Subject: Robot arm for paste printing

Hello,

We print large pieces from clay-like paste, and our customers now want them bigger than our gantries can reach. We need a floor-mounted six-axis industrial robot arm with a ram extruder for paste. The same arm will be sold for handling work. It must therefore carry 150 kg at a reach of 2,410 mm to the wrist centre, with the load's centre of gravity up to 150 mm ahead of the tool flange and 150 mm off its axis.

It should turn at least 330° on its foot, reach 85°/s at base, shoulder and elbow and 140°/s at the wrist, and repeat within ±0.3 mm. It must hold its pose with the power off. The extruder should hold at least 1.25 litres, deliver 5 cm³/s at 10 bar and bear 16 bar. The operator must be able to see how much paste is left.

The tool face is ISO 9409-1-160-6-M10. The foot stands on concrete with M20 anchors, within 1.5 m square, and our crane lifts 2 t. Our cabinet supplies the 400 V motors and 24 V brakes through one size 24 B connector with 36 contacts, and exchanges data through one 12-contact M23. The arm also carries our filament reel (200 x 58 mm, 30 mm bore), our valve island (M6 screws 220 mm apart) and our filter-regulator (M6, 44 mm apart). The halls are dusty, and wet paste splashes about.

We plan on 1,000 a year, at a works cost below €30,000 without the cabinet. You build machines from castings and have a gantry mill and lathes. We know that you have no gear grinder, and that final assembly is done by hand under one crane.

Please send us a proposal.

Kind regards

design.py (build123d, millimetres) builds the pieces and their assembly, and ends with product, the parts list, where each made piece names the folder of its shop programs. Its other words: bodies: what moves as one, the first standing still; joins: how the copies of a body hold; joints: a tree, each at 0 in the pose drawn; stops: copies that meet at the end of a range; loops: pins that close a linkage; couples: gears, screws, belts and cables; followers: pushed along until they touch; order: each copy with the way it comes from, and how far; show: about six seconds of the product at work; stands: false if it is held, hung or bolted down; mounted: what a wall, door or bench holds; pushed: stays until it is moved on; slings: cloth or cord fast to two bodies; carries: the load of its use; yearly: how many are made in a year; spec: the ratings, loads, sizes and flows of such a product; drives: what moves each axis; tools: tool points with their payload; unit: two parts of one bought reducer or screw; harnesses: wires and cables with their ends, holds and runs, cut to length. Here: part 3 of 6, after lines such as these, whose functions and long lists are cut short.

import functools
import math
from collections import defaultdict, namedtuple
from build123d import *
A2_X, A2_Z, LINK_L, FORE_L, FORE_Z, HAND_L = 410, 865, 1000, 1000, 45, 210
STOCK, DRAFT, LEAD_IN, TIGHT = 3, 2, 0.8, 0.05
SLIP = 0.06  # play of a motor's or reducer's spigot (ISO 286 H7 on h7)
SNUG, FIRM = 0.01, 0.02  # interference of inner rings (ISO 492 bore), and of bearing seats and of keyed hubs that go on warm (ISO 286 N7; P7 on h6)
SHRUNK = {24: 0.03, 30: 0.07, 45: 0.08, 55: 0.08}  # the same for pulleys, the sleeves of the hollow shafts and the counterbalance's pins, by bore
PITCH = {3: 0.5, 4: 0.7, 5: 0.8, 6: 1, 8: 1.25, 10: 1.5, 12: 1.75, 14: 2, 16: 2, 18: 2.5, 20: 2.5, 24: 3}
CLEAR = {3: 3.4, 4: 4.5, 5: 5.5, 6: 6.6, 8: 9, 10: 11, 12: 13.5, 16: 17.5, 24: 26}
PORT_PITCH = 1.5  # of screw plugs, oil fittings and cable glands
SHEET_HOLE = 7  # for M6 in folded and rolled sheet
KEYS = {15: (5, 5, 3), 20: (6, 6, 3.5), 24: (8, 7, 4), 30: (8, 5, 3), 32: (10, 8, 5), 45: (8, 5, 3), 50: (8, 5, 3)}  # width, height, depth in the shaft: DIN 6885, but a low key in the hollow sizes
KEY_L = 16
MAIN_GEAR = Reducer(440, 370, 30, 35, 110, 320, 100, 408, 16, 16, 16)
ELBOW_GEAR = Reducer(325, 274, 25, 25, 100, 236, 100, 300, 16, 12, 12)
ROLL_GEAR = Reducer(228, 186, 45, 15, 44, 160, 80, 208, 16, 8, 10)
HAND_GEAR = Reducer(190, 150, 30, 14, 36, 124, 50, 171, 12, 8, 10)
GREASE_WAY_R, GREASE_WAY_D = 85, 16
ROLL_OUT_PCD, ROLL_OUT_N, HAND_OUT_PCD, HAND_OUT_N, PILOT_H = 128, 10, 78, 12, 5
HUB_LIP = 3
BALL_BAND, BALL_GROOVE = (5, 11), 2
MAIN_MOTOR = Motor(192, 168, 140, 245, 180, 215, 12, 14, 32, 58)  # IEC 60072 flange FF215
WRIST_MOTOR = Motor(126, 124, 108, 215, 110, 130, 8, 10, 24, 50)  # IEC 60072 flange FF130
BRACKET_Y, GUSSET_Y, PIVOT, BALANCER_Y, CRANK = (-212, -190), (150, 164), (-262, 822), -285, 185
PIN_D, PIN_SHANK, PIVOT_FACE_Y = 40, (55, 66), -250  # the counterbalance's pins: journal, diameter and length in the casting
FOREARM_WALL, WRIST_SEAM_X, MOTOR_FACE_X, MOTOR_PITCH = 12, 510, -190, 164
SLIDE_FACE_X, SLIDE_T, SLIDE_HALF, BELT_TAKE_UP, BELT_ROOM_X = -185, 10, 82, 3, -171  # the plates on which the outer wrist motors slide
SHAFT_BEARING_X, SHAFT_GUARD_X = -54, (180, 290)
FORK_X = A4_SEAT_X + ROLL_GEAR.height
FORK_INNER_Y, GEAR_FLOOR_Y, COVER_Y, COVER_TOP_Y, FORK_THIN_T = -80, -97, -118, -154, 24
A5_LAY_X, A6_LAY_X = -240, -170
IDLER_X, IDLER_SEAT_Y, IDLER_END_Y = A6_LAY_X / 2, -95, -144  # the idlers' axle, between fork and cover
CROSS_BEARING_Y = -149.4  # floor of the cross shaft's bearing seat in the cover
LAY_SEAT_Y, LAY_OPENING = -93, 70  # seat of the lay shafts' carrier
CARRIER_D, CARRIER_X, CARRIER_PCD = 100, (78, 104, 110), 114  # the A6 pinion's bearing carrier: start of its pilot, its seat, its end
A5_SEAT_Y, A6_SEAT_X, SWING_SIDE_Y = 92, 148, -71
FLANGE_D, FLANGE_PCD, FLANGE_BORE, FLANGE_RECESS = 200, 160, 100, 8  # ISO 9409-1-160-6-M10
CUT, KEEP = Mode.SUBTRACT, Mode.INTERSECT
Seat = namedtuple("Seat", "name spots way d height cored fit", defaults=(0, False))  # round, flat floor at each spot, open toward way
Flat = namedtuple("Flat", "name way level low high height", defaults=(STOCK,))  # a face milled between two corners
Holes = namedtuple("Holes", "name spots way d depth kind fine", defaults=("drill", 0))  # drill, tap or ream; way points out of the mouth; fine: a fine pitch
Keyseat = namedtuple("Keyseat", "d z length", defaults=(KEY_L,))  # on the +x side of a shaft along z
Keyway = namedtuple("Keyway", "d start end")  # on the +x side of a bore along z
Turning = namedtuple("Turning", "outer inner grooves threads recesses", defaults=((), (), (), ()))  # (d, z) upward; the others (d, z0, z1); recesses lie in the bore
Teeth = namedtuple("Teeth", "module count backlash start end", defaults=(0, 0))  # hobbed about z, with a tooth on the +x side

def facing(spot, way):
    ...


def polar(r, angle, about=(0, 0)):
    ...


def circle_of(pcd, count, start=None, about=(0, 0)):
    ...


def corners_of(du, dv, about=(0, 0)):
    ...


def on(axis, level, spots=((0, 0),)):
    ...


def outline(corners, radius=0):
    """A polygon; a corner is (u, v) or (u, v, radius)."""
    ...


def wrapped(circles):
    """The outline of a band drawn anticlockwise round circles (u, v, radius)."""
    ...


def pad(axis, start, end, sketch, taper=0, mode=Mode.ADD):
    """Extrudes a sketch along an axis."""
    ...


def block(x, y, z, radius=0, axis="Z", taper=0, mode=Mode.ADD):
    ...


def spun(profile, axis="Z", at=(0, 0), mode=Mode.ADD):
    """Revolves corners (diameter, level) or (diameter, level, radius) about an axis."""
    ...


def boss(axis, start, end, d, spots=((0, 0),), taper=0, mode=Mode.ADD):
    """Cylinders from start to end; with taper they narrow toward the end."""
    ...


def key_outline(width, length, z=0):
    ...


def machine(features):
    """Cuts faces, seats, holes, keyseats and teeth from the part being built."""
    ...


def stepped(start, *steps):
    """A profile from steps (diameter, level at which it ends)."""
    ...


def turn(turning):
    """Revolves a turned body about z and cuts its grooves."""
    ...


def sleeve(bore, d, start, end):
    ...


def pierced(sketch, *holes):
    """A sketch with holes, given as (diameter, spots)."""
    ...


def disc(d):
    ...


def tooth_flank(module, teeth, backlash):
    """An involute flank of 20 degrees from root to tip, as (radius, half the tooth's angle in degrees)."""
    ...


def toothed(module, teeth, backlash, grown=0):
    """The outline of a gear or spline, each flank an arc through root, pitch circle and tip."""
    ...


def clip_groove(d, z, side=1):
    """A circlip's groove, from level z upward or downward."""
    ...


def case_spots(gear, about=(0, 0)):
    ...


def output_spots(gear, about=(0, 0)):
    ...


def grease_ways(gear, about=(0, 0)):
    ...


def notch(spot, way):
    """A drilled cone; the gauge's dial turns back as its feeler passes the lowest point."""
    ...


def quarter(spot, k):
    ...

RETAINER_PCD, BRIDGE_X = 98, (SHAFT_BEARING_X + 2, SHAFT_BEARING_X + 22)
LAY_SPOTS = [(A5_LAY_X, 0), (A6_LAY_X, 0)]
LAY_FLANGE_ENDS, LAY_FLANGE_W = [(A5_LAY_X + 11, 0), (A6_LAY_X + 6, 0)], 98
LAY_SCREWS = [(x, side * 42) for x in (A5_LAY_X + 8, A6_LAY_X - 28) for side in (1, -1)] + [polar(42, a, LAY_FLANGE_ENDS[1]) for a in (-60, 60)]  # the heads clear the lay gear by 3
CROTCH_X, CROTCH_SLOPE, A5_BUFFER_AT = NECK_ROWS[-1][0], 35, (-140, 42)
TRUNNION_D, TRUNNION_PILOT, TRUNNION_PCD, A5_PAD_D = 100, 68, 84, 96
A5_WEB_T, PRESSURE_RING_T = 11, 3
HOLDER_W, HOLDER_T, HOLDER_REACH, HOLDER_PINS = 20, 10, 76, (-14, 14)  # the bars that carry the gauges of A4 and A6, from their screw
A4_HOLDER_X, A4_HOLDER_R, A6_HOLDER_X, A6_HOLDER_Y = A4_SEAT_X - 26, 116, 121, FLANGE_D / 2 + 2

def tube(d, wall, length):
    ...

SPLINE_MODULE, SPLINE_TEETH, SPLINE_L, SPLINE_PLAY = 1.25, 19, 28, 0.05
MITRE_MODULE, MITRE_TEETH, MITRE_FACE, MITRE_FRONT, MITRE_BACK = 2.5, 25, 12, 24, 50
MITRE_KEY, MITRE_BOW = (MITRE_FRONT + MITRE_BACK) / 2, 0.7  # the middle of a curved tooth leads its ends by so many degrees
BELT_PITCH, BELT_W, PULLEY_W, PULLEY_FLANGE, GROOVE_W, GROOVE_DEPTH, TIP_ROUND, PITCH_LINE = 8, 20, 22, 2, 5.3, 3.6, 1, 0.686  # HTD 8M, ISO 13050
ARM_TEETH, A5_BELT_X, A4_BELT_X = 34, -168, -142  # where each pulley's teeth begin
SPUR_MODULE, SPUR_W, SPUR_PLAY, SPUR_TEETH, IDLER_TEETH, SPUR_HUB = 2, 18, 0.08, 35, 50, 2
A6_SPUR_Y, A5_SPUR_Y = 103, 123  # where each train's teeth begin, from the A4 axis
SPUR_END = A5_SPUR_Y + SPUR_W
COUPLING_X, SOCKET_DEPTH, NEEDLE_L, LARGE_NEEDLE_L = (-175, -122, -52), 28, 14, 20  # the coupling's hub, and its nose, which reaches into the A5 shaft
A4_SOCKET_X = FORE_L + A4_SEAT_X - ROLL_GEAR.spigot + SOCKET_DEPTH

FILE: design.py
# The wrist plugs on: each of its three stub shafts has a spline, and each long shaft of the forearm a splined sleeve.
STUB_SPLINE_L, RUN_OUT, SLEEVE_GRIP, END_FLOAT = 24, 11, 24, 0.5
Plug = namedtuple("Plug", "d teeth sleeve_d sleeve_x")  # the shaft, the stub's spline, the sleeve's outside and start
A6_PLUG, A5_PLUG, A4_PLUG = (Plug(d, Teeth(module, round(d / module) - 2, SPLINE_PLAY, 410 + 26 * k, 410 + 26 * k + STUB_SPLINE_L), sleeve_d, 385 - 26 * k)
                             for k, (d, module, sleeve_d) in enumerate(((15, 0.8, 26), (30, 1, 42), (45, 1.25, 56))))
COUPLING_SPLINE_END = COUPLING_X[2] + END_FLOAT - RUN_OUT  # the A6 shaft floats between the coupling's nose and the tip of the stub shaft
COUPLING_TEETH, MOTOR_SHAFT_X = A6_PLUG.teeth._replace(start=COUPLING_SPLINE_END - STUB_SPLINE_L, end=COUPLING_SPLINE_END), MOTOR_FACE_X + WRIST_MOTOR.shaft_l


def spline_sizes(teeth):
    """A spline with short teeth: tips and relief of the shaft, bore of the sleeve."""
    pitch_d = teeth.module * teeth.count
    return round(pitch_d + 2 * teeth.module - (0.6 if teeth.module >= 1 else 0.4), 2), round(pitch_d - 2.5 * teeth.module - 0.1, 1), round(pitch_d - 2 * teeth.module + 0.5, 2)


def spline_end(teeth, side=1):
    """The profile of a shaft's splined end, from the lead-in at its tip, and the groove in which the hob runs out."""
    tip, relief, _ = spline_sizes(teeth)
    near, far = (teeth.start, teeth.end)[::side]
    return [(relief, near), (tip, near + 2 * side), (tip, far + side * (RUN_OUT - 2))], (relief, *sorted((far, far + side * RUN_OUT)))


def spline_bore(teeth):
    """The corners of the broach for a spline's sleeve."""
    flank, tip = tooth_flank(teeth.module, teeth.count, -0.04), spline_sizes(teeth)[0] / 2 + 0.08
    (r0, a0), (r1, a1) = flank[-2:]
    flank[-1] = (tip, a0 + (a1 - a0) * (tip - r0) / (r1 - r0))
    return [polar(r, a + 360 * k / teeth.count) for k in range(teeth.count) for r, a in [(r, -a) for r, a in flank] + flank[::-1]]


def sleeve_of(plug):
    start, end = plug.teeth.start, plug.teeth.end - 1
    bore = spline_sizes(plug.teeth)[2]
    return Turning(stepped(plug.sleeve_x, (plug.sleeve_d, end)), [*stepped(plug.sleeve_x, (plug.d - SHRUNK.get(plug.d, FIRM), start), (bore, end - 2)), (plug.d + 0.5, end)]), [Keyway(plug.d, plug.sleeve_x, end)]

def sleeve_key(plug):
    return Keyseat(plug.d, plug.sleeve_x + SLEEVE_GRIP / 2)


def stub_of(plug, outer, inner=(), grooves=()):
    end, relief = spline_end(plug.teeth)
    return Turning(end + outer, inner and stepped(plug.teeth.start, *inner), [relief, *grooves])


def tube_shaft(plug, start, grooves=()):
    end = plug.sleeve_x + SLEEVE_GRIP
    return Turning(stepped(start, (plug.d, end)), stepped(start, (plug.d - 10, end)), grooves)


INNER_BEARING_X = SHAFT_BEARING_X - 38  # of the A5 shaft, in the A4 shaft's pulley
A4_SHAFT = tube_shaft(A4_PLUG, SHAFT_BEARING_X - 24, [clip_groove(45, SHAFT_BEARING_X + 16)]), [Keyseat(45, SHAFT_BEARING_X - 12), sleeve_key(A4_PLUG)]
A5_SHAFT = tube_shaft(A5_PLUG, INNER_BEARING_X - 22), [Keyseat(30, INNER_BEARING_X - 11), sleeve_key(A5_PLUG)]
A6_SHAFT = stub_of(A6_PLUG._replace(teeth=COUPLING_TEETH), stepped(COUPLING_TEETH.end + RUN_OUT - 1, (16, A6_PLUG.sleeve_x), (15, A6_PLUG.teeth.start - END_FLOAT))), [sleeve_key(A6_PLUG), COUPLING_TEETH]
A4_STUB_END, A5_STUB_END, A6_STUB_END = A4_SOCKET_X - 0.5, FORE_L + A5_LAY_X - MITRE_FRONT, FORE_L + CROTCH_X - 1
A4_NEEDLE_X = A4_STUB_END - 50
A4_STUB = (stub_of(A4_PLUG, [(45, A4_PLUG.teeth.end + RUN_OUT), (50, WRIST_SEAM_X - 7), (50, A4_STUB_END)], [(32, A4_NEEDLE_X), (37, A4_STUB_END)]),  # a cone leads the seal's lip onto its land
           [Keyseat(50, A4_SOCKET_X - 14), A4_PLUG.teeth])
A5_STUB = (stub_of(A5_PLUG, stepped(A5_PLUG.teeth.end + RUN_OUT - 1, (30, A5_STUB_END)), [(21, A5_PLUG.teeth.start + NEEDLE_L + 12), (20, A5_STUB_END - NEEDLE_L), (21, A5_STUB_END)]),
           [Keyseat(30, FORE_L + A5_LAY_X - MITRE_KEY), A5_PLUG.teeth])
A6_STUB = (stub_of(A6_PLUG, [*stepped(A6_PLUG.teeth.end + RUN_OUT - 1, (15, A6_STUB_END - 0.5)), (14, A6_STUB_END)],
                   grooves=[clip_groove(15, FORE_L + A6_LAY_X - MITRE_BACK, -1), clip_groove(15, FORE_L + CROTCH_X - 4)]),  # the circlips lead the gear's thrust to the bearing
           [Keyseat(15, FORE_L + A6_LAY_X - MITRE_KEY), A6_PLUG.teeth])
COUPLING = (Turning(stepped(COUPLING_X[0], (40, COUPLING_X[1]), (19, COUPLING_X[2])),
                    [*stepped(COUPLING_X[0], (24 - FIRM, MOTOR_SHAFT_X + END_FLOAT), (spline_sizes(COUPLING_TEETH)[2], COUPLING_X[2] - 1)), (14.5, COUPLING_X[2])]),
            [Keyway(24, COUPLING_X[0], MOTOR_SHAFT_X - 2.5)])
A5_SOCKET_Y, A6_SOCKET_X = A5_SEAT_Y - HAND_GEAR.spigot + SOCKET_DEPTH, A6_SEAT_X - HAND_GEAR.spigot + SOCKET_DEPTH
LAY_BEARING_Y, LAY_BEARING_W = (MITRE_BACK + 1, A6_SPUR_Y - SPUR_HUB - 15), 15


def lay_shaft(spur_y):
    return (Turning(stepped(MITRE_FRONT, (15, MITRE_BACK + 0.3), (20, LAY_BEARING_Y[0] + LAY_BEARING_W), (26, LAY_BEARING_Y[1]), (20, SPUR_END + 3)), grooves=[clip_groove(20, SPUR_END)]),
            [Keyseat(15, MITRE_KEY), Keyseat(20, spur_y + 8)])


A5_LAY_SHAFT, A6_LAY_SHAFT = lay_shaft(A5_SPUR_Y), lay_shaft(A6_SPUR_Y)
IDLER_AXLE = Turning(stepped(-IDLER_SEAT_Y - 11.5, (20, -IDLER_SEAT_Y), (26, A6_SPUR_Y + SPUR_HUB), (20, -IDLER_END_Y), (14, 6.5 - IDLER_END_Y)), grooves=[clip_groove(20, SPUR_END)]), []
HOLLOW_END = A6_SPUR_Y + SPUR_W
HOLLOW_SHAFT = Turning(stepped(MITRE_FRONT, (30, MITRE_BACK), (36, 57), (30, HOLLOW_END)), stepped(MITRE_FRONT, (20.5, HOLLOW_END))), [Keyseat(30, MITRE_KEY), Keyseat(30, A6_SPUR_Y + 7)]
PINION_TEETH = Teeth(1, 18, SPLINE_PLAY, A6_SOCKET_X - SOCKET_DEPTH + 5, A6_SOCKET_X - 1)
PINION_SHAFT = (Turning(stepped(MITRE_FRONT, (15, MITRE_BACK), (20, CARRIER_X[1]), (25, CARRIER_X[1] + 4)) + [(spline_sizes(PINION_TEETH)[0], CARRIER_X[1] + 7)] + spline_end(PINION_TEETH, -1)[0][1::-1],
                        grooves=[spline_end(PINION_TEETH, -1)[1]]), [Keyseat(15, MITRE_KEY), PINION_TEETH])
# The cross shaft plugs into the A5 reducer by a spline, and floats between that socket's floor and its bearing's seat in the cover.
CROSS_TEETH = PINION_TEETH._replace(start=END_FLOAT / 2 - A5_SOCKET_Y, end=STUB_SPLINE_L - A5_SOCKET_Y)
CROSS_SHAFT = (Turning(spline_end(CROSS_TEETH)[0] + stepped(CROSS_TEETH.end + RUN_OUT - 1, (19, A5_SPUR_Y), (15, -CROSS_BEARING_Y - END_FLOAT / 2)), grooves=[spline_end(CROSS_TEETH)[1], clip_groove(15, SPUR_END)]),
               [Keyseat(15, A5_SPUR_Y + SPUR_W / 2), CROSS_TEETH])
TRUNNION_L = SWING_SIDE_Y - GEAR_FLOOR_Y
TRUNNION_BEARINGS, TRUNNION_SCREW_Z = (TRUNNION_L - 40, TRUNNION_L - 10), 16
TRUNNION = (Turning([*stepped(TRUNNION_BEARINGS[0], (TRUNNION_PILOT - 0.04, 0)), (TRUNNION_D - 4, 0), *stepped(4, (TRUNNION_D, TRUNNION_L), (108, TRUNNION_L + 3))],  # a cone leads the seal's lip onto its land
                    stepped(TRUNNION_BEARINGS[0], (55 - FIRM, TRUNNION_BEARINGS[0] + 13), (49, TRUNNION_BEARINGS[1]), (55 - FIRM, TRUNNION_L + 3))),
            [Seat("screw heads", on("Z", TRUNNION_SCREW_Z, circle_of(TRUNNION_PCD, 6)), "+Z", 11, TRUNNION_L + 3 - TRUNNION_SCREW_Z),
             Holes("screws", on("Z", TRUNNION_SCREW_Z, circle_of(TRUNNION_PCD, 6)), "+Z", CLEAR[6], TRUNNION_SCREW_Z + 1)])
CENTRING_PLUG = Turning(stepped(-4, (HAND_GEAR.pilot_d - 0.04, 0)) + stepped(2, (HAND_GEAR.pilot_d + TIGHT, FORK_THIN_T))), [Holes("puller thread", on("Z", FORK_THIN_T), "+Z", 8, 12, "tap")]
DRIVE_SPACER = (30.1, 37, A5_LAY_X - MITRE_BACK - FORK_X - PILOT_H)  # bore, d, length; faced to set the backlash
LAY_SPACER = (20.1, 26, A5_SPUR_Y - A6_SPUR_Y)
PINION_CARRIER = (Turning(stepped(MITRE_BACK, (56, CARRIER_X[0]), (CARRIER_D - 0.04, CARRIER_X[1]), (CARRIER_PCD + 14, CARRIER_X[2])),
                          stepped(MITRE_BACK, (42 - FIRM, MITRE_BACK + 12), (37, CARRIER_X[1] - 12), (42 - FIRM, CARRIER_X[2]))),
                  [Holes("oil ways", on("Z", CARRIER_X[2], circle_of(74, 3)), "+Z", 12, 33), Holes("screws", on("Z", CARRIER_X[2], circle_of(CARRIER_PCD, 4)), "+Z", CLEAR[6], 7)])
FLANGE_T = HAND_L - A6_SEAT_X - HAND_GEAR.height
FLANGE_SPOTS, FLANGE_PIN, FLANGE_SEAT_Z = circle_of(FLANGE_PCD, 6), (FLANGE_PCD / 2, 0), FLANGE_T - FLANGE_RECESS - 10.5  # the heads lie under the recess's floor
TOOL_FLANGE = (Turning(stepped(-4, (HAND_GEAR.pilot_d - 0.04, 0), (FLANGE_D, FLANGE_T)), stepped(-4, (30, FLANGE_T - FLANGE_RECESS), (FLANGE_BORE, FLANGE_T))),
               [Seat("screw heads", on("Z", FLANGE_SEAT_Z, output_spots(HAND_GEAR)), "+Z", 18, 10.5), Holes("output screws", on("Z", FLANGE_SEAT_Z, output_spots(HAND_GEAR)), "+Z", CLEAR[10], 9),
                Holes("tool screws", on("Z", FLANGE_T, FLANGE_SPOTS), "+Z", 10, FLANGE_T + 3, "tap"), Holes("tool pin", on("Z", FLANGE_T, [FLANGE_PIN]), "+Z", 10, 12, "ream"),
                notch((FLANGE_D / 2, 0, A6_HOLDER_X + HOLDER_REACH - HAND_L + FLANGE_T), "+X")])


def turned_piece(turning, cuts=()):
    with BuildPart() as piece:
        turn(turning)
        machine(cuts)
    return piece.part


def splined_hub(teeth, turning, cuts):
    with BuildPart() as hub:
        turn(turning)
        pad("Z", teeth.start - 2, teeth.end + 1, outline(spline_bore(teeth)), mode=CUT)
        machine(cuts)
    return hub.part


def make_a4_drive_shaft():
    return turned_piece(*A4_SHAFT)


def make_a4_stub_shaft():
    return turned_piece(*A4_STUB)


def make_a4_sleeve():
    return splined_hub(A4_PLUG.teeth, *sleeve_of(A4_PLUG))


def make_a5_drive_shaft():
    return turned_piece(*A5_SHAFT)


def make_a5_stub_shaft():
    return turned_piece(*A5_STUB)


def make_a5_sleeve():
    return splined_hub(A5_PLUG.teeth, *sleeve_of(A5_PLUG))


def make_a6_drive_shaft():
    return turned_piece(*A6_SHAFT)


def make_a6_stub_shaft():
    return turned_piece(*A6_STUB)


def make_a6_sleeve():
    return splined_hub(A6_PLUG.teeth, *sleeve_of(A6_PLUG))


def make_coupling():
    return splined_hub(COUPLING_TEETH._replace(start=MOTOR_SHAFT_X, end=COUPLING_X[2]), *COUPLING)


def make_cross_shaft():
    return turned_piece(*CROSS_SHAFT)


def spacer(bore, d, length):
    return Turning(stepped(0, (d, length)), stepped(0, (bore, length))), []


def make_lay_gear_spacer():
    return turned_piece(*spacer(*LAY_SPACER))


def make_drive_gear_spacer():
    return turned_piece(*spacer(*DRIVE_SPACER))


def make_a5_lay_shaft():
    return turned_piece(*A5_LAY_SHAFT)


def make_a6_lay_shaft():
    return turned_piece(*A6_LAY_SHAFT)


def make_idler_axle():
    return turned_piece(*IDLER_AXLE)


def make_hollow_shaft():
    return turned_piece(*HOLLOW_SHAFT)


def make_pinion_shaft():
    return turned_piece(*PINION_SHAFT)


def make_pinion_carrier():
    return turned_piece(*PINION_CARRIER)


def make_trunnion():
    return turned_piece(*TRUNNION)


def make_centring_plug():
    return turned_piece(*CENTRING_PLUG)


def make_tool_flange():
    return turned_piece(*TOOL_FLANGE)


LAY_CARRIER_Z = (LAY_BEARING_Y[0], -LAY_SEAT_Y, LAY_BEARING_Y[1] + LAY_BEARING_W)
LAY_CARRIER_CUTS = [Seat("outer bearings", on("Z", LAY_BEARING_Y[1], LAY_SPOTS), "+Z", 52 - FIRM, LAY_BEARING_W, 0, True),
                    Seat("shaft ways", on("Z", LAY_BEARING_Y[0] + LAY_BEARING_W - 1, LAY_SPOTS), "+Z", 45, LAY_BEARING_Y[1] - LAY_BEARING_Y[0] - LAY_BEARING_W + 1),
                    Seat("inner bearings", on("Z", LAY_BEARING_Y[0] + LAY_BEARING_W, LAY_SPOTS), "-Z", 52 - FIRM, LAY_BEARING_W, 0, True),
                    Holes("screws", on("Z", LAY_CARRIER_Z[2], LAY_SCREWS), "+Z", CLEAR[6], 9)]


def lay_carrier_outlines():
    """Of the pilot that fills the fork's opening, and of the flange."""
    return wrapped([(*spot, (LAY_OPENING - SLIP) / 2) for spot in LAY_SPOTS]), wrapped([(*spot, LAY_FLANGE_W / 2) for spot in LAY_FLANGE_ENDS])


def make_lay_carrier():
    with BuildPart() as carrier:
        for k, sketch in enumerate(lay_carrier_outlines()):
            pad("Z", *LAY_CARRIER_Z[k:k + 2], sketch)
        machine(LAY_CARRIER_CUTS)
    return carrier.part


def spur_gear(count, bore, hub_d=0, hub_l=0):
    """Teeth from z = 0 upward, and a keyed hub below."""
    steps = [(hub_d, 0)] * bool(hub_l) + [(SPUR_MODULE * (count + 2), SPUR_W)]
    return Turning(stepped(-hub_l, *steps), stepped(-hub_l, (bore - FIRM, SPUR_W))), [Keyway(bore, -hub_l, SPUR_W), Teeth(SPUR_MODULE, count, SPUR_PLAY, 0, SPUR_W)]


def idler_gear(count):
    """Pressed on a double-row bearing, up to a lip."""
    return Turning(stepped(0, (SPUR_MODULE * (count + 2), SPUR_W)), stepped(0, (37, SPUR_HUB), (42 - FIRM, SPUR_W))), [Teeth(SPUR_MODULE, count, SPUR_PLAY, 0, SPUR_W)]


# The spur gears run in oil at up to 11 m/s. Their hardened flanks are smoothed in a vibrating tub in place of a gear grinder
LAY_GEAR, HOLLOW_SHAFT_GEAR, CROSS_SHAFT_GEAR = spur_gear(SPUR_TEETH, 20, 29, SPUR_HUB), spur_gear(SPUR_TEETH, 30, 39, 3), spur_gear(SPUR_TEETH, 15)
SMALL_IDLER, LARGE_IDLER = idler_gear(SPUR_TEETH), idler_gear(IDLER_TEETH)


def make_lay_gear():
    return turned_piece(*LAY_GEAR)


def make_hollow_shaft_gear():
    return turned_piece(*HOLLOW_SHAFT_GEAR)


def make_cross_shaft_gear():
    return turned_piece(*CROSS_SHAFT_GEAR)


def make_small_idler():
    return turned_piece(*SMALL_IDLER)


def make_large_idler():
    return turned_piece(*LARGE_IDLER)


RETAINER_T = 4


def bearing_retainer_flat():
    with BuildSketch() as flat:  # it passes the middle motor's bore
        add(pierced(disc(WRIST_MOTOR.spigot_d - 1), (68, [(0, 0)]), (CLEAR[5], circle_of(RETAINER_PCD, 4))))
        Rectangle(84, WRIST_MOTOR.spigot_d, mode=KEEP)
    return flat.face()


def make_bearing_retainer():
    with BuildPart() as plate:
        pad("Z", 0, RETAINER_T, bearing_retainer_flat())
    return plate.part


def pressure_ring_flat():
    return pierced(disc(A5_PAD_D), (HAND_GEAR.pilot_d + 2, [(0, 0)]), (CLEAR[10], output_spots(HAND_GEAR)))


def make_pressure_ring():
    with BuildPart() as ring:  # it spreads the A5 output screws' force over the fork's aluminium
        pad("Z", 0, PRESSURE_RING_T, pressure_ring_flat())
    return ring.part


PULLEY_D = round(ARM_TEETH * BELT_PITCH / math.pi - 2 * PITCH_LINE, 2)
GROOVE_R = PULLEY_D / 2 - GROOVE_DEPTH + GROOVE_W / 2  # to the centre of a groove's round floor


def pulley_of(bore, low, hub, inner=(), keyed_to=PULLEY_W, recesses=()):
    """Teeth from z = 0 upward; the one flange and the hub lie below. The two pulleys of a belt face each other."""
    outer = stepped(low, *hub, (round(PULLEY_D) + 4, 0), (PULLEY_D, PULLEY_W))
    return Turning(outer, stepped(low, (bore - SHRUNK[bore], keyed_to), *inner), recesses=recesses), Keyway(bore, low, keyed_to)


def motor_pulley(belt_x):
    return pulley_of(WRIST_MOTOR.shaft_d, SLIDE_FACE_X - 2 - belt_x, [(48, -PULLEY_FLANGE)])


A4_MOTOR_PULLEY, A5_MOTOR_PULLEY = motor_pulley(A4_BELT_X), motor_pulley(A5_BELT_X)
# The shafts' pulleys are cups, one in the other and both over the coupling, so that the belts run close to the motors' bearings.
A4_HUB_Z, A5_HUB_Z, A4_CLIP_Z = A4_BELT_X + PULLEY_W - SHAFT_BEARING_X, A5_BELT_X + PULLEY_W - INNER_BEARING_X, A4_BELT_X + PULLEY_W - INNER_BEARING_X
A4_SHAFT_PULLEY = pulley_of(45, A4_HUB_Z, [(56, A4_HUB_Z + 6), (70, -PULLEY_FLANGE)], [(50, A4_CLIP_Z - 13), (55 - FIRM, A4_CLIP_Z + 6), (60, PULLEY_W)], A4_HUB_Z + 23, [clip_groove(55, A4_CLIP_Z)])
A5_SHAFT_PULLEY = pulley_of(30, A5_HUB_Z, [(40, A5_HUB_Z + 4), (46, A5_HUB_Z + 16), (56, -PULLEY_FLANGE)], [(44, PULLEY_W)], A5_HUB_Z + 22)


def groove_flank():
    """Where a tooth's rounded tip leaves the rim, and where it runs into the floor of the groove on +x."""
    r, apart, floor = PULLEY_D / 2 - TIP_ROUND, GROOVE_W / 2 + TIP_ROUND, Vector(GROOVE_R, 0)
    centre = Vector(*polar(r, math.degrees(math.acos((r ** 2 + GROOVE_R ** 2 - apart ** 2) / (2 * r * GROOVE_R)))))
    return centre * (PULLEY_D / 2 / r), floor + (centre - floor) * (GROOVE_W / 2 / apart)


def groove_outline():
    rim, flank = groove_flank()
    with BuildSketch() as groove:
        with BuildLine():
            RadiusArc((GROOVE_R - GROOVE_W / 2, 0), flank, GROOVE_W / 2)
            RadiusArc(flank, rim, -TIP_ROUND)
            Polyline(rim, rim + (2, 0), (rim.X + 2, 0))
            mirror(about=Plane.XZ)
        make_face()
    return groove.face()


def toothed_pulley(turning, keyway):
    groove = groove_outline()
    with BuildPart() as part:
        turn(turning)
        with BuildSketch():
            with PolarLocations(0, ARM_TEETH):
                add(groove)
        extrude(amount=PULLEY_W, mode=CUT)
        machine([keyway])
    return part.part


def make_a4_motor_pulley():
    return toothed_pulley(*A4_MOTOR_PULLEY)


def make_a5_motor_pulley():
    return toothed_pulley(*A5_MOTOR_PULLEY)


def make_a4_shaft_pulley():
    return toothed_pulley(*A4_SHAFT_PULLEY)


def make_a5_shaft_pulley():
    return toothed_pulley(*A5_SHAFT_PULLEY)


CYLINDER_BORE, ROD_D, TIE_PCD, TIE_N = 60, 35, 95, 6
CAP_Z, CAP_RECESS, GLAND_Z, SPIGOT_L, TIE_L = (48, 68), 6, (350, 396), 11, 356
SEAL_CONE, ROD_NECK, ROD_FLATS, ROD_CONE_L = (62.2, 3), (32, 6), 27, 4.5  # the seals go over cones of 20 degrees or less: at the barrel's mouth, and behind the rod's spanner neck
EYE_W, EYE_NECK, ROD_THREAD, PISTON_L, RELIEF_L, PISTON_PILOT = 40, 80, 20, 30, 4, (24, 8)
EYE_BORE, EYE_BALL_D, EYE_RING_W, EYE_BALL_W = 62, 53, 22, 28  # spherical plain bearing ISO 12240-1, GE 40
ROD_Z = (-424, -EYE_NECK + 28)  # from the rod's eye; the piston is still 5 mm off the gland when the forward buffer is squeezed to half
BARREL_TUBE, JACKET_TUBE = (80, 10, GLAND_Z[0] - CAP_Z[1] + CAP_RECESS), (114.3, 2, GLAND_Z[0] - CAP_Z[1])
MANIFOLD_X, MANIFOLD_Y, MANIFOLD_Z, SPOT_FACE = (56, 96), (-277, 70), (350, 382), 0.5
GALLERY_X, PORT_LEVEL, OIL_WAY_Z, ACCUMULATOR_Y, GAUGE_Y = sum(MANIFOLD_X) / 2, sum(MANIFOLD_Z) / 2, 366, (-134, -244), 40
MANIFOLD_SPOTS = [(y, z) for y in (-10, 10) for z in (MANIFOLD_Z[0] + 5, MANIFOLD_Z[1] - 5)]
GUIDE_BAND_W, GUIDE_BAND_T, PISTON_SEAL, ROD_SEAL_Z, WIPER, PORT_RING_DEPTH = 6.3, 1.5, (49, 4.2), GLAND_Z[1] - 16, (45, 4), 1.5  # the seals' grooves are to ISO 7425-1 and ISO 5597
PISTON_BANDS, ROD_BAND_Z, PISTON_FACE_Z = (2.5, PISTON_L - 2.5 - GUIDE_BAND_W), ROD_SEAL_Z - 8, ROD_Z[0] + PISTON_L
RING_ROOT, GLAND_RING_Z = CYLINDER_BORE - 4.8, GLAND_Z[0] - SPIGOT_L + 4
BACK_UP_Z, BACK_UP_W = GLAND_RING_Z + 2, 1.4  # a ring on the O-ring's dry side closes the gap to the barrel (ISO 3601-4)
BALANCER_BARREL = Turning(stepped(0, BARREL_TUBE[::2]), [*stepped(0, (CYLINDER_BORE, BARREL_TUBE[2] - SEAL_CONE[1])), (SEAL_CONE[0], BARREL_TUBE[2])])  # honed cylinder tube
BALANCER_CAP = (Turning(stepped(CAP_Z[0], (115, CAP_Z[1])), stepped(CAP_Z[0], (0, CAP_Z[1] - CAP_RECESS), (BARREL_TUBE[0] + 0.3, CAP_Z[1]))),
                [Holes("tie screws", on("Z", CAP_Z[1], circle_of(TIE_PCD, TIE_N)), "+Z", 10, 23, "tap"),
                 Holes("breather", on("Z", CAP_Z[1] - CAP_RECESS, [(-20, 0)]), "+Z", 6, 8), Holes("breather", on("X", -57.5, [(0, CAP_Z[0] + 7)]), "-X", 5, 38)])  # vents the piston's dry side
BALANCER_GLAND = (Turning(stepped(GLAND_Z[0] - SPIGOT_L, (CYLINDER_BORE - 0.1, GLAND_Z[0]), (119, GLAND_Z[1])),
                          stepped(GLAND_Z[0] - SPIGOT_L, (44, OIL_WAY_Z + 3), (ROD_D + 0.4, GLAND_Z[1] - WIPER[1]), (WIPER[0], GLAND_Z[1])), [(RING_ROOT, GLAND_RING_Z - 2, BACK_UP_Z + BACK_UP_W)],
                          recesses=[(ROD_D + 2 * GUIDE_BAND_T, ROD_BAND_Z, ROD_BAND_Z + GUIDE_BAND_W), (45, ROD_SEAL_Z, ROD_SEAL_Z + 8)]),
                  [Holes("tie screws", on("Z", GLAND_Z[1], circle_of(TIE_PCD, TIE_N)), "+Z", CLEAR[10], 47), Flat("manifold face", "+X", MANIFOLD_X[0], (-24, GLAND_Z[0] - 1), (24, GLAND_Z[1] + 1), 4),
                   Seat("port ring", on("X", MANIFOLD_X[0] - PORT_RING_DEPTH, [(0, OIL_WAY_Z)]), "+X", 11, PORT_RING_DEPTH),
                   Holes("manifold screws", on("X", MANIFOLD_X[0], MANIFOLD_SPOTS), "+X", 5, 12, "tap"), Holes("oil way", on("X", MANIFOLD_X[0], [(0, OIL_WAY_Z)]), "+X", 5, 35)])
PISTON_THREAD_Z = PISTON_FACE_Z - PISTON_PILOT[1]
BALANCER_ROD = (Turning(stepped(ROD_Z[0], (ROD_THREAD, PISTON_THREAD_Z), (PISTON_PILOT[0], PISTON_FACE_Z), (ROD_D, -EYE_NECK - ROD_NECK[1] - ROD_CONE_L))
                        + stepped(-EYE_NECK - ROD_NECK[1], (ROD_NECK[0], -EYE_NECK), (ROD_THREAD, ROD_Z[1])), (),
                        [(16.4, PISTON_THREAD_Z - RELIEF_L, PISTON_THREAD_Z), (16.4, -EYE_NECK, RELIEF_L - EYE_NECK)],
                        [(ROD_THREAD, ROD_Z[0], PISTON_THREAD_Z - RELIEF_L), (ROD_THREAD, RELIEF_L - EYE_NECK, ROD_Z[1])]),
                [Flat("spanner flat", way, side * ROD_FLATS / 2, (-12, -EYE_NECK - ROD_NECK[1]), (12, 2 - EYE_NECK)) for way, side in (("+X", 1), ("-X", -1))])
BALANCER_PISTON = (Turning(stepped(0, (CYLINDER_BORE - 0.5, PISTON_L)),
                           stepped(0, (ROD_THREAD - PITCH[ROD_THREAD], PISTON_L - PISTON_PILOT[1]), (PISTON_PILOT[0] + 0.05, PISTON_L - PORT_RING_DEPTH), (PISTON_PILOT[0] + 5.4, PISTON_L)),
                           [(PISTON_SEAL[0], *((PISTON_L + side * PISTON_SEAL[1]) / 2 for side in (-1, 1))), *[(CYLINDER_BORE - 2 * GUIDE_BAND_T, z, z + GUIDE_BAND_W) for z in PISTON_BANDS]]),
                   [Holes("rod thread", on("Z", PISTON_L), "+Z", ROD_THREAD, PISTON_L + 6, "tap"), Holes("pin spanner", on("Z", 0, circle_of(40, 2)), "-Z", 6, 7)])
PIN_COLLAR = PIVOT_FACE_Y - BALANCER_Y - EYE_BALL_W / 2
PIN_SPACER, PIN_CAP_T = (PIN_D + 0.1, 46, 8), 8
PIN_END = PIN_COLLAR + EYE_BALL_W + PIN_SPACER[2]
# A pin is shrunk in down to the floor of its bore, with no step at the mouth; one bolt through cap and pin holds both to the casting.
BALANCER_PIN = (Turning([(PIN_SHANK[0] - 2, -PIN_SHANK[1]), *stepped(3 - PIN_SHANK[1], (PIN_SHANK[0] + SHRUNK[PIN_SHANK[0]], PIN_COLLAR - PIN_SPACER[2]), (PIN_SPACER[1], PIN_COLLAR), (PIN_D - 0.02, PIN_END - 0.5))]),
                [Holes("bolt", on("Z", PIN_END - 0.5), "+Z", CLEAR[12], PIN_END + PIN_SHANK[1] + 1)])
EYE_SEATS = [Seat("bearing lip", on("Z", -1), "+Z", EYE_BORE - 5, EYE_W + 1, 20), Seat("bearing seat", on("Z", (EYE_W - EYE_RING_W) / 2), "+Z", EYE_BORE - FIRM, (EYE_W + EYE_RING_W) / 2, EYE_BORE - 5, True)]
ROD_EYE_CUTS = [*EYE_SEATS, Holes("rod thread", on("Y", -EYE_NECK, [(0, EYE_W / 2)]), "-Y", ROD_THREAD, 31, "tap")]
MANIFOLD_PORTS = on("Z", MANIFOLD_Z[0] + SPOT_FACE, [(GALLERY_X, y) for y in (*ACCUMULATOR_Y, GAUGE_Y)])
MANIFOLD_CUTS = [*[Holes("gallery", on("Y", y, [(GALLERY_X, PORT_LEVEL)]), way, d, depth)
                   for y, way, d, depth in ((MANIFOLD_Y[1], "+Y", 11, 130), (MANIFOLD_Y[1] - 130, "+Y", 10, 100), (MANIFOLD_Y[0], "-Y", 11, 122))],
                 *[Holes("gallery plug", on("Y", y, [(GALLERY_X, PORT_LEVEL)]), way, 16, 15, "tap", PORT_PITCH) for y, way in zip(MANIFOLD_Y, ("-Y", "+Y"))],
                 Seat("port faces", MANIFOLD_PORTS, "-Z", 28, SPOT_FACE),
                 Holes("ports", MANIFOLD_PORTS, "-Z", 16, 15, "tap", PORT_PITCH),
                 Holes("oil way", on("X", MANIFOLD_X[0], [(0, OIL_WAY_Z)]), "-X", 5, 20), Holes("screws", on("X", MANIFOLD_X[1], MANIFOLD_SPOTS), "+X", CLEAR[5], 41)]


def make_balancer_cap():
    return turned_piece(*BALANCER_CAP)


def make_balancer_gland():
    return turned_piece(*BALANCER_GLAND)


def make_balancer_rod():
    return turned_piece(*BALANCER_ROD)


def make_balancer_piston():
    return turned_piece(*BALANCER_PISTON)


def make_balancer_pin():
    return turned_piece(*BALANCER_PIN)


def make_pin_spacer():
    return turned_piece(*spacer(*PIN_SPACER))


def make_balancer_barrel():
    return turned_piece(BALANCER_BARREL)


def make_balancer_jacket():
    with BuildPart() as jacket:
        tube(*JACKET_TUBE)
    return jacket.part


def rear_eye_flat():
    return wrapped([(0, -4, 54), (32, CAP_Z[0], 0), (-32, CAP_Z[0], 0)])


def rod_eye_flat():
    with BuildSketch() as flat:  # the bellows' cuff sits on the square neck
        Circle(46)
        Rectangle(EYE_W, EYE_NECK, align=(Align.CENTER, Align.MAX))
        fillet(flat.vertices().filter_by_position(Axis.Y, -45, -35), 6)
    return flat.face()


def make_rear_eye():
    with BuildPart() as eye:
        pad("Z", 0, EYE_W, rear_eye_flat())
        machine(EYE_SEATS)
    return eye.part


def make_rod_eye():
    with BuildPart() as eye:
        pad("Z", 0, EYE_W, rod_eye_flat())
        machine(ROD_EYE_CUTS)
    return eye.part


def pin_cap_flat():
    return pierced(disc(92), (CLEAR[12], [(0, 0)]))


def make_pin_cap():
    with BuildPart() as cap:
        pad("Z", 0, PIN_CAP_T, pin_cap_flat())
    return cap.part


def make_manifold():
    with BuildPart() as manifold:
        block(MANIFOLD_X, MANIFOLD_Y, MANIFOLD_Z)
        machine(MANIFOLD_CUTS)
    return manifold.part


# ======== Spool holder ========
SPOOL_BAR, SPOOL_BAR_Y, SPOOL_D, SPOOL_W, SPOOL_BORE, KEEPER_T = (40, 8), (-160, 64), 200, 58, 30, 4
SPOOL_AXLE = Turning(stepped(0, (50, 8), (SPOOL_BORE - 0.4, SPOOL_W + 9))), [Holes("keeper screw", on("Z", SPOOL_W + 9), "+Z", 6, 14, "tap")]


def spool_bar_flat():
    half = SPOOL_BAR[0] / 2
    return pierced(outline([(-half, SPOOL_BAR_Y[0]), (half, SPOOL_BAR_Y[0]), (half, SPOOL_BAR_Y[1], 3), (-half, SPOOL_BAR_Y[1], 3)]), (CLEAR[10], [(0, -45), (0, 45)]))


def make_spool_bar():
    with BuildPart() as bar:
        pad("Z", 0, SPOOL_BAR[1], spool_bar_flat())
    return bar.part


def make_spool_axle():
    return turned_piece(*SPOOL_AXLE)


def spool_keeper_flat():
    return pierced(outline([(-72, -12), (22, -12), (22, 12), (-72, 12)], 4), (CLEAR[6], [(x, 0) for x in (0, -30, -60)]))


def make_spool_keeper():
    with BuildPart() as keeper:
        pad("Z", 0, KEEPER_T, spool_keeper_flat())
    return keeper.part


# ======== Extruder: z runs along the barrel from the flange's centre ========
DISC_D, DISC_T = 205, 12
RAIL_W, RAIL_H, RAIL_T, RAIL_Z, KEY_HOLE_D = 108, 36, 4, (-495, 258), 14
BARREL_X, BARREL_D, BARREL_BORE, BARREL_Z, BAND_Z = 78, 76, 64, (-495, 92), (-112, -458)
JACK_Z, WORM_AT, JACK_FACE_X, JACK_PCD = (104, 184), (-30, 154), 52, 54
WEB_X, BAND_W, BAND_DRAW, SADDLE_T = DISC_T + RAIL_T - BARREL_X, 12, 1, 6  # each band's boss ends short of the rail, so its bolt draws the barrel into two saddles
SADDLE_Z = [z + side * (BAND_W + SADDLE_T + 2) / 2 - SADDLE_T / 2 for z in BAND_Z for side in (-1, 1)]
HEAD_D, JACK_BRACKET_T, JACK_BRACKET_TOP = 80, 6, JACK_Z[0] + 36  # an angle between jack and barrel head, screwed to the rail
JACK_BRACKET_SPOTS = [(y, JACK_BRACKET_TOP - 12) for y in (-26, 26)]
JACK_BRACKET_CUTS = [Holes("rail screws", on("X", WEB_X, JACK_BRACKET_SPOTS), "-X", 6, JACK_BRACKET_T + 2, "tap")]
GUARD_TUBE, GUARD_TOP, GUARD_FOOT_T = (30, 2), 767, 4
NOZZLE_Z, RAM_Z, RAM_TRAVEL = (-566, -535), (10, 650), (-440, 50)
BARREL_SCREW_N, BARREL_MOUTH = 8, (66.5, 20)  # the ends are bored out, so that the O-rings pass clear of the screw holes
BARREL_SCREWS = [(Vector(*spot, z), Vector(*spot).normalized()) for z in (BARREL_Z[0] + 13, BARREL_Z[1] - 13) for spot in circle_of(BARREL_D, BARREL_SCREW_N)]
KEY_HOLES = [(round(way.Y * (DISC_T + RAIL_T / 2 - BARREL_X) / way.X, 1), spot.Z) for spot, way in BARREL_SCREWS[:BARREL_SCREW_N] if way.X < -0.9]  # in the rail, for the screws behind the nozzle cap
DISC_SPOTS = [spot for spot in FLANGE_SPOTS if abs(spot[0]) > RAIL_W / 2]
DISC_CUTS = [Holes("pin", on("Z", DISC_T, [FLANGE_PIN]), "+Z", 10, DISC_T + 2, "ream")]
BARREL_CUTS = [*[Seat("mouth", on("Z", z + side * BARREL_MOUTH[1]), way, *BARREL_MOUTH, BARREL_BORE - 2, True) for z, side, way in zip(BARREL_Z, (1, -1), ("-Z", "+Z"))],
               *[Holes("screw", [spot], way, CLEAR[5], 7) for spot, way in BARREL_SCREWS]]
PLUG_D, PLUG_L, CAP_RING_Z, RAM_RING_ROOT = BARREL_MOUTH[0] - 0.2, BARREL_MOUTH[1] - 1, BARREL_Z[0] + 27, BARREL_BORE - 8  # a 5 mm cord takes up the scatter of the tube's bore
PLUG_TAPS = [Holes("barrel screw", [spot - way * (BARREL_D - PLUG_D) / 2], way, 5, 8, "tap") for spot, way in BARREL_SCREWS]
END_D, END_Z, BARREL_RODS = 110, (BARREL_Z[0] - 6, JACK_Z[0] - JACK_BRACKET_T), [(0, -48), (0, 48)]  # two rods tie the barrel's ends together, clear of saddles and jack
BARREL_ROD_END = 8  # beyond each end, for its nut
BARREL_ROD_L = END_Z[1] - END_Z[0] + 2 * BARREL_ROD_END
BARREL_HEAD = (Turning(stepped(BARREL_Z[1] - PLUG_L, (PLUG_D, BARREL_Z[1]), (END_D, END_Z[1])), stepped(BARREL_Z[1] - PLUG_L, (22, END_Z[1]))),
               [Holes("jack screws", on("Z", END_Z[1], circle_of(JACK_PCD, 4, 0)), "+Z", CLEAR[5], 26), Holes("tie rods", on("Z", END_Z[1], BARREL_RODS), "+Z", CLEAR[6], 7), *PLUG_TAPS[BARREL_SCREW_N:]])

NOZZLE_CAP = (Turning([(28, NOZZLE_Z[1]), (40, BARREL_Z[0] - 16), (62, BARREL_Z[0] - 6), *stepped(END_Z[0], (END_D, BARREL_Z[0]), (PLUG_D, BARREL_Z[0] + PLUG_L), (BARREL_BORE - 1, CAP_RING_Z + 6))],
                      [(14, NOZZLE_Z[1]), (14, BARREL_Z[0] - 10), (50, CAP_RING_Z + 6)], [(RAM_RING_ROOT, CAP_RING_Z - 3, CAP_RING_Z + 3)]),
              [Holes("nozzle thread", on("Z", NOZZLE_Z[1]), "-Z", 16, 27, "tap"), Holes("tie rods", on("Z", END_Z[0], BARREL_RODS), "-Z", CLEAR[6], 7), *PLUG_TAPS[:BARREL_SCREW_N]])
NOZZLE = Turning([(10, NOZZLE_Z[0]), *stepped(NOZZLE_Z[1] - 5, (22, NOZZLE_Z[1]), (16, NOZZLE_Z[1] + 24))], stepped(NOZZLE_Z[0], (6, NOZZLE_Z[1] + 24)),
                 [(13, NOZZLE_Z[1], NOZZLE_Z[1] + 4)], [(16, NOZZLE_Z[1] + 4, NOZZLE_Z[1] + 24)]), []
RAM_PISTON = Turning(stepped(-32, (BARREL_BORE - 1, 0)), grooves=[(RAM_RING_ROOT, -23, -17)]), [Holes("screw thread", on("Z", 0), "+Z", 10, 22.5, "tap")]
RAM_GUIDE_W, RAM_GUIDE_L = 25, 18  # pinned to the screw, it keeps this from turning
RAM_GUIDE_CUTS = [Holes("screw", on("Z", RAM_GUIDE_L), "+Z", 16, RAM_GUIDE_L + 1), Holes("cross pin", on("X", RAM_GUIDE_W / 2, [(0, RAM_GUIDE_L / 2)]), "+X", 5, RAM_GUIDE_W + 1)]


def tool_disc_flat():
    return pierced(disc(DISC_D), (CLEAR[10] + 1, DISC_SPOTS))


def make_tool_disc():
    with BuildPart() as plate:
        pad("Z", 0, DISC_T, tool_disc_flat())
        machine(DISC_CUTS)
    return plate.part


def make_tool_rail():
    half, t = RAIL_W / 2, RAIL_T
    with BuildPart() as rail:
        pad("Z", *RAIL_Z, outline([(0, -half, 2 * t), (RAIL_H, -half), (RAIL_H, t - half), (t, t - half, t), (t, half - t, t), (RAIL_H, half - t), (RAIL_H, half), (0, half, 2 * t)]))
        boss("X", -1, t + 1, CLEAR[8], [(0, z) for z in BAND_Z], mode=CUT)
        boss("X", -1, t + 1, KEY_HOLE_D, KEY_HOLES, mode=CUT)
        boss("X", -1, t + 1, SHEET_HOLE, JACK_BRACKET_SPOTS, mode=CUT)
    return rail.part


def saddle_flat():
    half, brim = RAIL_W / 2 - RAIL_T - 0.5, WEB_X + RAIL_H - RAIL_T
    side = [(WEB_X, half - RAIL_T), (WEB_X + RAIL_T, half), (brim, half), (brim + 8, half - 13)]
    return pierced(outline([(x, -y) for x, y in side] + side[::-1]), (BARREL_D, [(0, 0)]))


def make_saddle():
    with BuildPart() as saddle:
        pad("Z", 0, SADDLE_T, saddle_flat())
    return saddle.part


def jack_bracket_plan(back):
    """From above, as far as x = back."""
    return pierced(wrapped([(back, HEAD_D / 2, 0), (back, -HEAD_D / 2, 0), (0, 0, HEAD_D / 2)]), (22, [(0, 0)]), (6, circle_of(JACK_PCD, 4, 0)))


def make_jack_bracket():
    t, top = JACK_BRACKET_T, JACK_Z[0]
    with BuildPart() as bracket:
        pad("Y", -HEAD_D, HEAD_D, outline([(WEB_X, JACK_BRACKET_TOP), (WEB_X, top - t, 2 * t), (HEAD_D, top - t), (HEAD_D, top), (WEB_X + t, top, t), (WEB_X + t, JACK_BRACKET_TOP)]))
        pad("Z", 0, JACK_Z[1], jack_bracket_plan(WEB_X - t), mode=KEEP)
        machine(JACK_BRACKET_CUTS)
    return bracket.part


def make_barrel():
    with BuildPart() as barrel:
        sleeve(BARREL_BORE, BARREL_D, *BARREL_Z)
        machine(BARREL_CUTS)
        low, high = BARREL_Z[0] + BARREL_MOUTH[1], BARREL_Z[1] - BARREL_MOUTH[1]
        spun([(0, low), (BARREL_BORE + 2 * LEAD_IN, low), (BARREL_BORE - 2 * LEAD_IN, low + 2 * LEAD_IN), (BARREL_BORE - 2 * LEAD_IN, high - 2 * LEAD_IN), (BARREL_BORE + 2 * LEAD_IN, high), (0, high)], mode=CUT)
    return barrel.part


def make_barrel_head():
    return turned_piece(*BARREL_HEAD)


def make_nozzle_cap():
    return turned_piece(*NOZZLE_CAP)


def make_nozzle():
    return turned_piece(*NOZZLE)


def make_ram_piston():
    return turned_piece(*RAM_PISTON)


def make_ram_guide():
    with BuildPart() as guide:
        pad("Z", 0, RAM_GUIDE_L, outline(corners_of(RAM_GUIDE_W, RAM_GUIDE_W)))
        machine(RAM_GUIDE_CUTS)
    return guide.part


def guard_foot_flat():
    bore = GUARD_TUBE[0] - 2 * GUARD_TUBE[1]
    return pierced(Face(disc(70).outer_wire(), [outline(corners_of(bore, bore)).outer_wire()]), (CLEAR[5], circle_of(JACK_PCD, 4, 0)))


def make_guard_foot():
    with BuildPart() as foot:
        pad("Z", 0, GUARD_FOOT_T, guard_foot_flat())
    return foot.part


def make_screw_guard():
    width, wall = GUARD_TUBE
    with BuildPart() as guard:
        with BuildSketch(Plane.XY.offset(JACK_Z[1] + GUARD_FOOT_T)):
            RectangleRounded(width, width, wall)
            Rectangle(width - 2 * wall, width - 2 * wall, mode=CUT)
        extrude(amount=GUARD_TOP - JACK_Z[1] - GUARD_FOOT_T)
    return guard.part


# ======== Bought units ========
def hexagon(across_flats):
    return outline(circle_of(across_flats / math.cos(math.radians(30)), 6, 0))


def octagon(width, corner):
    h = width / 2
    return outline([quarter(c, k) for k in range(4) for c in ((h, corner - h), (h, h - corner))], 4)


def motor_sockets(motor):
    """Mouth and direction of the angled M23 sockets: power, then resolver."""
    if motor is MAIN_MOTOR:
        return [(Vector(motor.body / 2 + 20, 10, -160), Vector(0, 1, 0)), (Vector(motor.cap / 2 + 24, 10, -212), Vector(0, 1, 0))]
    return [(Vector(motor.body / 2 + 20, -19, -128), Vector(0, 0, 1)), (Vector(motor.body / 2 + 20, 19, -168), Vector(0, 0, 1))]


def motor_levels(motor):
    """Where winding, brake and resolver end behind the flange"""
    return round(-0.62 * motor.length), round(-0.78 * motor.length), 16 - motor.length


def motor_case(motor):
    winding, brake, resolver = motor_levels(motor)
    screws, groove = circle_of(motor.pcd, 4), motor.pcd / 2 * math.sqrt(0.5) - motor.screw - 1
    with BuildPart() as case:
        pad("Z", -motor.flange_t, brake + 5, octagon(motor.body, 14))
        pad("Z", brake + 5, 8 - motor.length, octagon(motor.cap, 0.24 * motor.cap))
        for level in (-40, winding + 12):  # seams of the end shields
            pad("Z", level, level - 1.5, Face(disc(400).outer_wire(), [octagon(motor.body - 2, 14).outer_wire()]), mode=CUT)
        for k in range(4):  # room for the screws
            pad("Z", -motor.flange_t, -motor.length, outline([quarter(c, k) for c in corners_of(60, 60, (groove + 30, groove + 30))], motor.screw), mode=CUT)
        pad("Z", 0, -motor.flange_t, octagon(motor.flange, 12))
        boss("Z", 0, 3.5, motor.spigot_d - SLIP)
        boss("Z", 8 - motor.length, -motor.length, 36)
        block((-0.2 * motor.cap, 0.2 * motor.cap), (-0.44 * motor.cap, -22), (8 - motor.length, 7 - motor.length), 2)  # rating plate
        boss("X", motor.body / 2 - 1, motor.body / 2 + 1.5, 15, [(-18, -26)])  # plug of the front end shield
        boss("Z", brake + 5, brake + 2, 0.3 * (motor.body - motor.cap), corners_of(0.54 * motor.body, (motor.body + motor.cap) / 2))  # screws of the rear one
        for mouth, way in motor_sockets(motor):
            elbow = mouth - way * 26
            boss("X", motor.cap / 2 - 4, mouth.X + 13, 27, [(elbow.Y, elbow.Z)])
            add(Solid.make_cylinder(11.5, 26, facing(elbow, way)))
        boss("Z", 1, -motor.flange_t - 1, CLEAR[motor.screw], screws, mode=CUT)
        spun([(0, resolver - 2), *stepped(resolver - 2, (60, brake), (0.6 * motor.body, winding), (25.1, winding + 12), (0.8 * motor.body, -20), (motor.shaft_d + 0.1, 4)), (0, 4)], mode=CUT)
    return case.part


def ring_part(bore, d, start, end):
    with BuildPart() as ring:
        sleeve(bore, d, start, end)
    return ring.part


def motor_stator(motor):
    return ring_part(0.48 * motor.body + 2, 0.8 * motor.body, motor_levels(motor)[0] + 16, -24)


def motor_brake(motor):
    return ring_part(26, 0.6 * motor.body, motor_levels(motor)[1] + 2, motor_levels(motor)[0])


def motor_resolver(motor):
    return ring_part(26, 60, motor_levels(motor)[2], motor_levels(motor)[1] - 6)


def motor_rotor(motor):
    winding, _, resolver = motor_levels(motor)
    width, height, depth = KEYS[motor.shaft_d]
    with BuildPart() as rotor:
        turn(Turning(stepped(resolver, (25, winding + 12.2), (36, winding + 30), (0.48 * motor.body, -38), (40, -20.2), (motor.shaft_d, motor.shaft_l))))
        pad("X", 0, motor.shaft_d / 2 + height - depth, key_outline(width, 32, motor.shaft_l - 20))
    return rotor.part


def race_d(gear):
    return (gear.body_d + gear.out_d) / 2


def race_levels(gear):
    return -gear.spigot, gear.height - 28


def reducer_case(gear):
    with BuildPart() as case:
        turn(Turning(stepped(-gear.spigot, (gear.body_d - SLIP, 0), (gear.flange_d, gear.flange_t), (gear.body_d, gear.height - 4)),
                     stepped(-gear.spigot, (race_d(gear), 16 - gear.spigot), (gear.out_d + 1, gear.height - 28), (race_d(gear), gear.height - 4))))
        boss("Z", -1, gear.flange_t + 1, CLEAR[gear.case_screw], case_spots(gear), mode=CUT)
    return case.part


def hub_d(gear):
    return 68 if gear is ROLL_GEAR else 44


def output_thread(gear):
    return 2 * gear.out_screw + 3


def reducer_output(gear):
    with BuildPart() as output:
        nose = [] if gear is HAND_GEAR else [(gear.pilot_d, gear.height + PILOT_H)]
        raceways = [(gear.out_d - 2 * BALL_GROOVE, z + BALL_BAND[0] - 0.05, z + BALL_BAND[1] + 0.05) for z in race_levels(gear)]
        turn(Turning(stepped(-gear.spigot, (gear.out_d, gear.height), *nose), grooves=raceways))
        boss("Z", HUB_LIP - gear.spigot, 45.2 - gear.spigot, hub_d(gear) + 0.1, mode=CUT)
        boss("Z", -gear.spigot, 5 - gear.spigot, hub_d(gear) - 10, mode=CUT)
        if gear is ROLL_GEAR:
            boss("Z", -gear.spigot, gear.height + PILOT_H, 49, mode=CUT)
            boss("Z", gear.height + PILOT_H - 13, gear.height + PILOT_H, 55 - FIRM, mode=CUT)
            boss("Z", -gear.spigot, gear.height, CLEAR[gear.out_screw], output_spots(gear), mode=CUT)
        else:
            boss("Z", gear.height, gear.height - output_thread(gear), gear.out_screw, output_spots(gear), mode=CUT)
        if gear is HAND_GEAR:
            boss("Z", gear.height, gear.height - PILOT_H, gear.pilot_d, mode=CUT)
        if gear in (MAIN_GEAR, ELBOW_GEAR):
            boss("Z", -gear.spigot, gear.height, GREASE_WAY_D, grease_ways(gear), mode=CUT)
    return output.part


def reducer_input(gear, spline=None):
    back = -gear.spigot
    with BuildPart() as hub:
        boss("Z", back + HUB_LIP, back + 45, hub_d(gear))
        if gear in (MAIN_GEAR, ELBOW_GEAR):
            pad("Z", back, back + 38, toothed(SPLINE_MODULE, SPLINE_TEETH, 0, 0.2), mode=CUT)
        elif spline:
            boss("Z", back, back + 5, hub_d(gear) - 12)
            pad("Z", back, back + SOCKET_DEPTH, toothed(spline.module, spline.count, 0, 0.15), mode=CUT)
        else:
            d = 50 if gear is ROLL_GEAR else 15
            boss("Z", back, back + 5, hub_d(gear) - 12)
            boss("Z", back, back + SOCKET_DEPTH, d - FIRM, mode=CUT)
            boss("Z", back, back + 45, d - 10, mode=CUT)
            machine([Keyway(d, back, back + SOCKET_DEPTH)])
    return hub.part


def reducer_bearing(gear):
    bore = gear.out_d + 0.1
    with BuildPart() as race:
        sleeve(bore, race_d(gear), 0, 16)
        sleeve(bore - 2 * BALL_GROOVE, bore, *BALL_BAND)
    return race.part


def reducer_seal(gear):
    return ring_part(gear.out_d - 2, race_d(gear), 0, 7)  # its lip presses on the output


def ball_race(bore, d, width, outer):
    section = (d - bore) / 2
    low, high, track = bore + 0.6 * section, d - 0.6 * section, d - 0.35 * section
    with BuildPart() as race:
        if outer:
            spun([*stepped(0, (high, 0.25 * width), (track, 0.75 * width), (high, width)), (d, width), (d, 0)])
        else:
            spun([*stepped(0, (low, 0.25 * width + 0.02), (track - 0.04, 0.75 * width - 0.02), (low, width)), (bore - SNUG, width), (bore - SNUG, 0)])
    return race.part


def mitre_gear(bore, hand):
    """A Zerol mitre gear with its cone's apex at the origin; hand is 1 for right and -1 for left."""
    cone = MITRE_MODULE * MITRE_TEETH / math.sqrt(2)
    flank = tooth_flank(MITRE_MODULE, MITRE_TEETH * math.sqrt(2), 0.15)
    flank = [(flank[0][0] - 0.5, flank[0][1])] + flank[1:]
    on_back_cone = lambda r, a: Vector(*polar(r / math.sqrt(2), a * math.sqrt(2)), (2 * cone - r) / math.sqrt(2))
    heel = [on_back_cone(r, a) for r, a in [(r, -a) for r, a in flank] + flank[::-1]]
    heel = [p * (cone * math.sqrt(2) / (p.X + p.Z)) for p in heel]
    toe, root = 1 - MITRE_FACE / cone, on_back_cone(cone - 1.25 * MITRE_MODULE, 0)
    hub = bore + 16
    with BuildPart() as gear:
        spun([(bore - FIRM, MITRE_FRONT), (2 * root.X * MITRE_FRONT / root.Z, MITRE_FRONT), (2.02 * root.X, 1.01 * root.Z), (2 * root.X - 5, root.Z + 3), (hub, root.Z + 3), (hub, MITRE_BACK), (bore - FIRM, MITRE_BACK)])
        tooth = Solid.make_loft([Rot(0, 0, bow) * Wire.make_polygon([p * k for p in heel]) for k, bow in ((1, 0), ((1 + toe) / 2, hand * MITRE_BOW), (toe, 0))])
        with PolarLocations(0, MITRE_TEETH):
            add(tooth)
        machine([Keyway(bore, MITRE_FRONT - 3, MITRE_BACK)])
    return gear.part


def toothed_belt(span, turned):
    """Round two equal pulleys, at the origin and at x = span; a groove of the first lies so many degrees past -y."""
    r, land = ARM_TEETH * BELT_PITCH / (2 * math.pi), PULLEY_D / 2
    half, spots = span + math.pi * r, []
    for k in range(round(2 * half / BELT_PITCH)):
        far, s = divmod((k * BELT_PITCH + math.radians(turned) * r) % (2 * half), half)
        u, v = (s, -GROOVE_R) if s < span else polar(GROOVE_R, math.degrees((s - span) / r) - 90, (span, 0))
        spots.append((span - u, -v) if far else (u, v))
    with BuildPart() as belt:
        with BuildSketch():
            with Locations((span / 2, 0)):
                SlotCenterToCenter(span, 2 * land + 4.4)
                SlotCenterToCenter(span, 2 * land, mode=CUT)
            with Locations(*spots):
                Circle(GROOVE_W / 2 - 0.2)
        extrude(amount=BELT_W)
    return belt.part


def eye_bearing(outer):
    with BuildPart() as ring:
        if outer:
            Cylinder(EYE_BORE / 2, EYE_RING_W)
            Sphere(EYE_BALL_D / 2 + 0.02, mode=CUT)
        else:
            sleeve(PIN_D, EYE_BORE, -EYE_BALL_W / 2, EYE_BALL_W / 2)
            Sphere(EYE_BALL_D / 2, mode=KEEP)
    return ring.part


def parallel_key(d):
    width, height, _ = KEYS[d]
    with BuildPart() as key:
        pad("X", 0, height, key_outline(width, KEY_L))
    return key.part


def cap_screw(d, length):
    head, key = {3: (5.5, 2.5), 4: (7, 3), 5: (8.5, 4), 6: (10, 5), 8: (13, 6), 10: (16, 8), 12: (18, 10), 16: (24, 14)}[d]
    with BuildPart() as screw:  # ISO 4762
        spun([(0, -length), (d, -length), (d, 0), (head, 0), (head, 0.9 * d), (head - 0.2 * d, d), (0, d)])
        pad("Z", d, 0.45 * d, hexagon(key), mode=CUT)
    return screw.part


def button_screw(d, length):
    head, key = {4: (7.6, 2.5), 5: (9.5, 3), 6: (10.5, 4)}[d]
    with BuildPart() as screw:  # ISO 7380
        spun([(0, -length), (d, -length), (d, 0), (head, 0), (head, 0.1 * d), (0.8 * head, 0.4 * d), (0.5 * head, 0.55 * d), (0, 0.55 * d)])
        pad("Z", d, 0.2 * d, hexagon(key), mode=CUT)
    return screw.part


def hex_bolt(d, length):
    flats, height = {8: (13, 5.3), 10: (16, 6.4), 12: (18, 7.5), 16: (24, 10), 24: (36, 15)}[d]
    with BuildPart() as bolt:  # ISO 4017
        pad("Z", 0, height, hexagon(flats))
        boss("Z", 0, -length, d)
    return bolt.part


def hex_nut(d):
    flats, height = {6: (10, 5.2), 8: (13, 6.8), 10: (16, 8.4)}[d]
    with BuildPart() as nut:  # ISO 4032
        pad("Z", 0, height, pierced(hexagon(flats), (d, [(0, 0)])))
    return nut.part
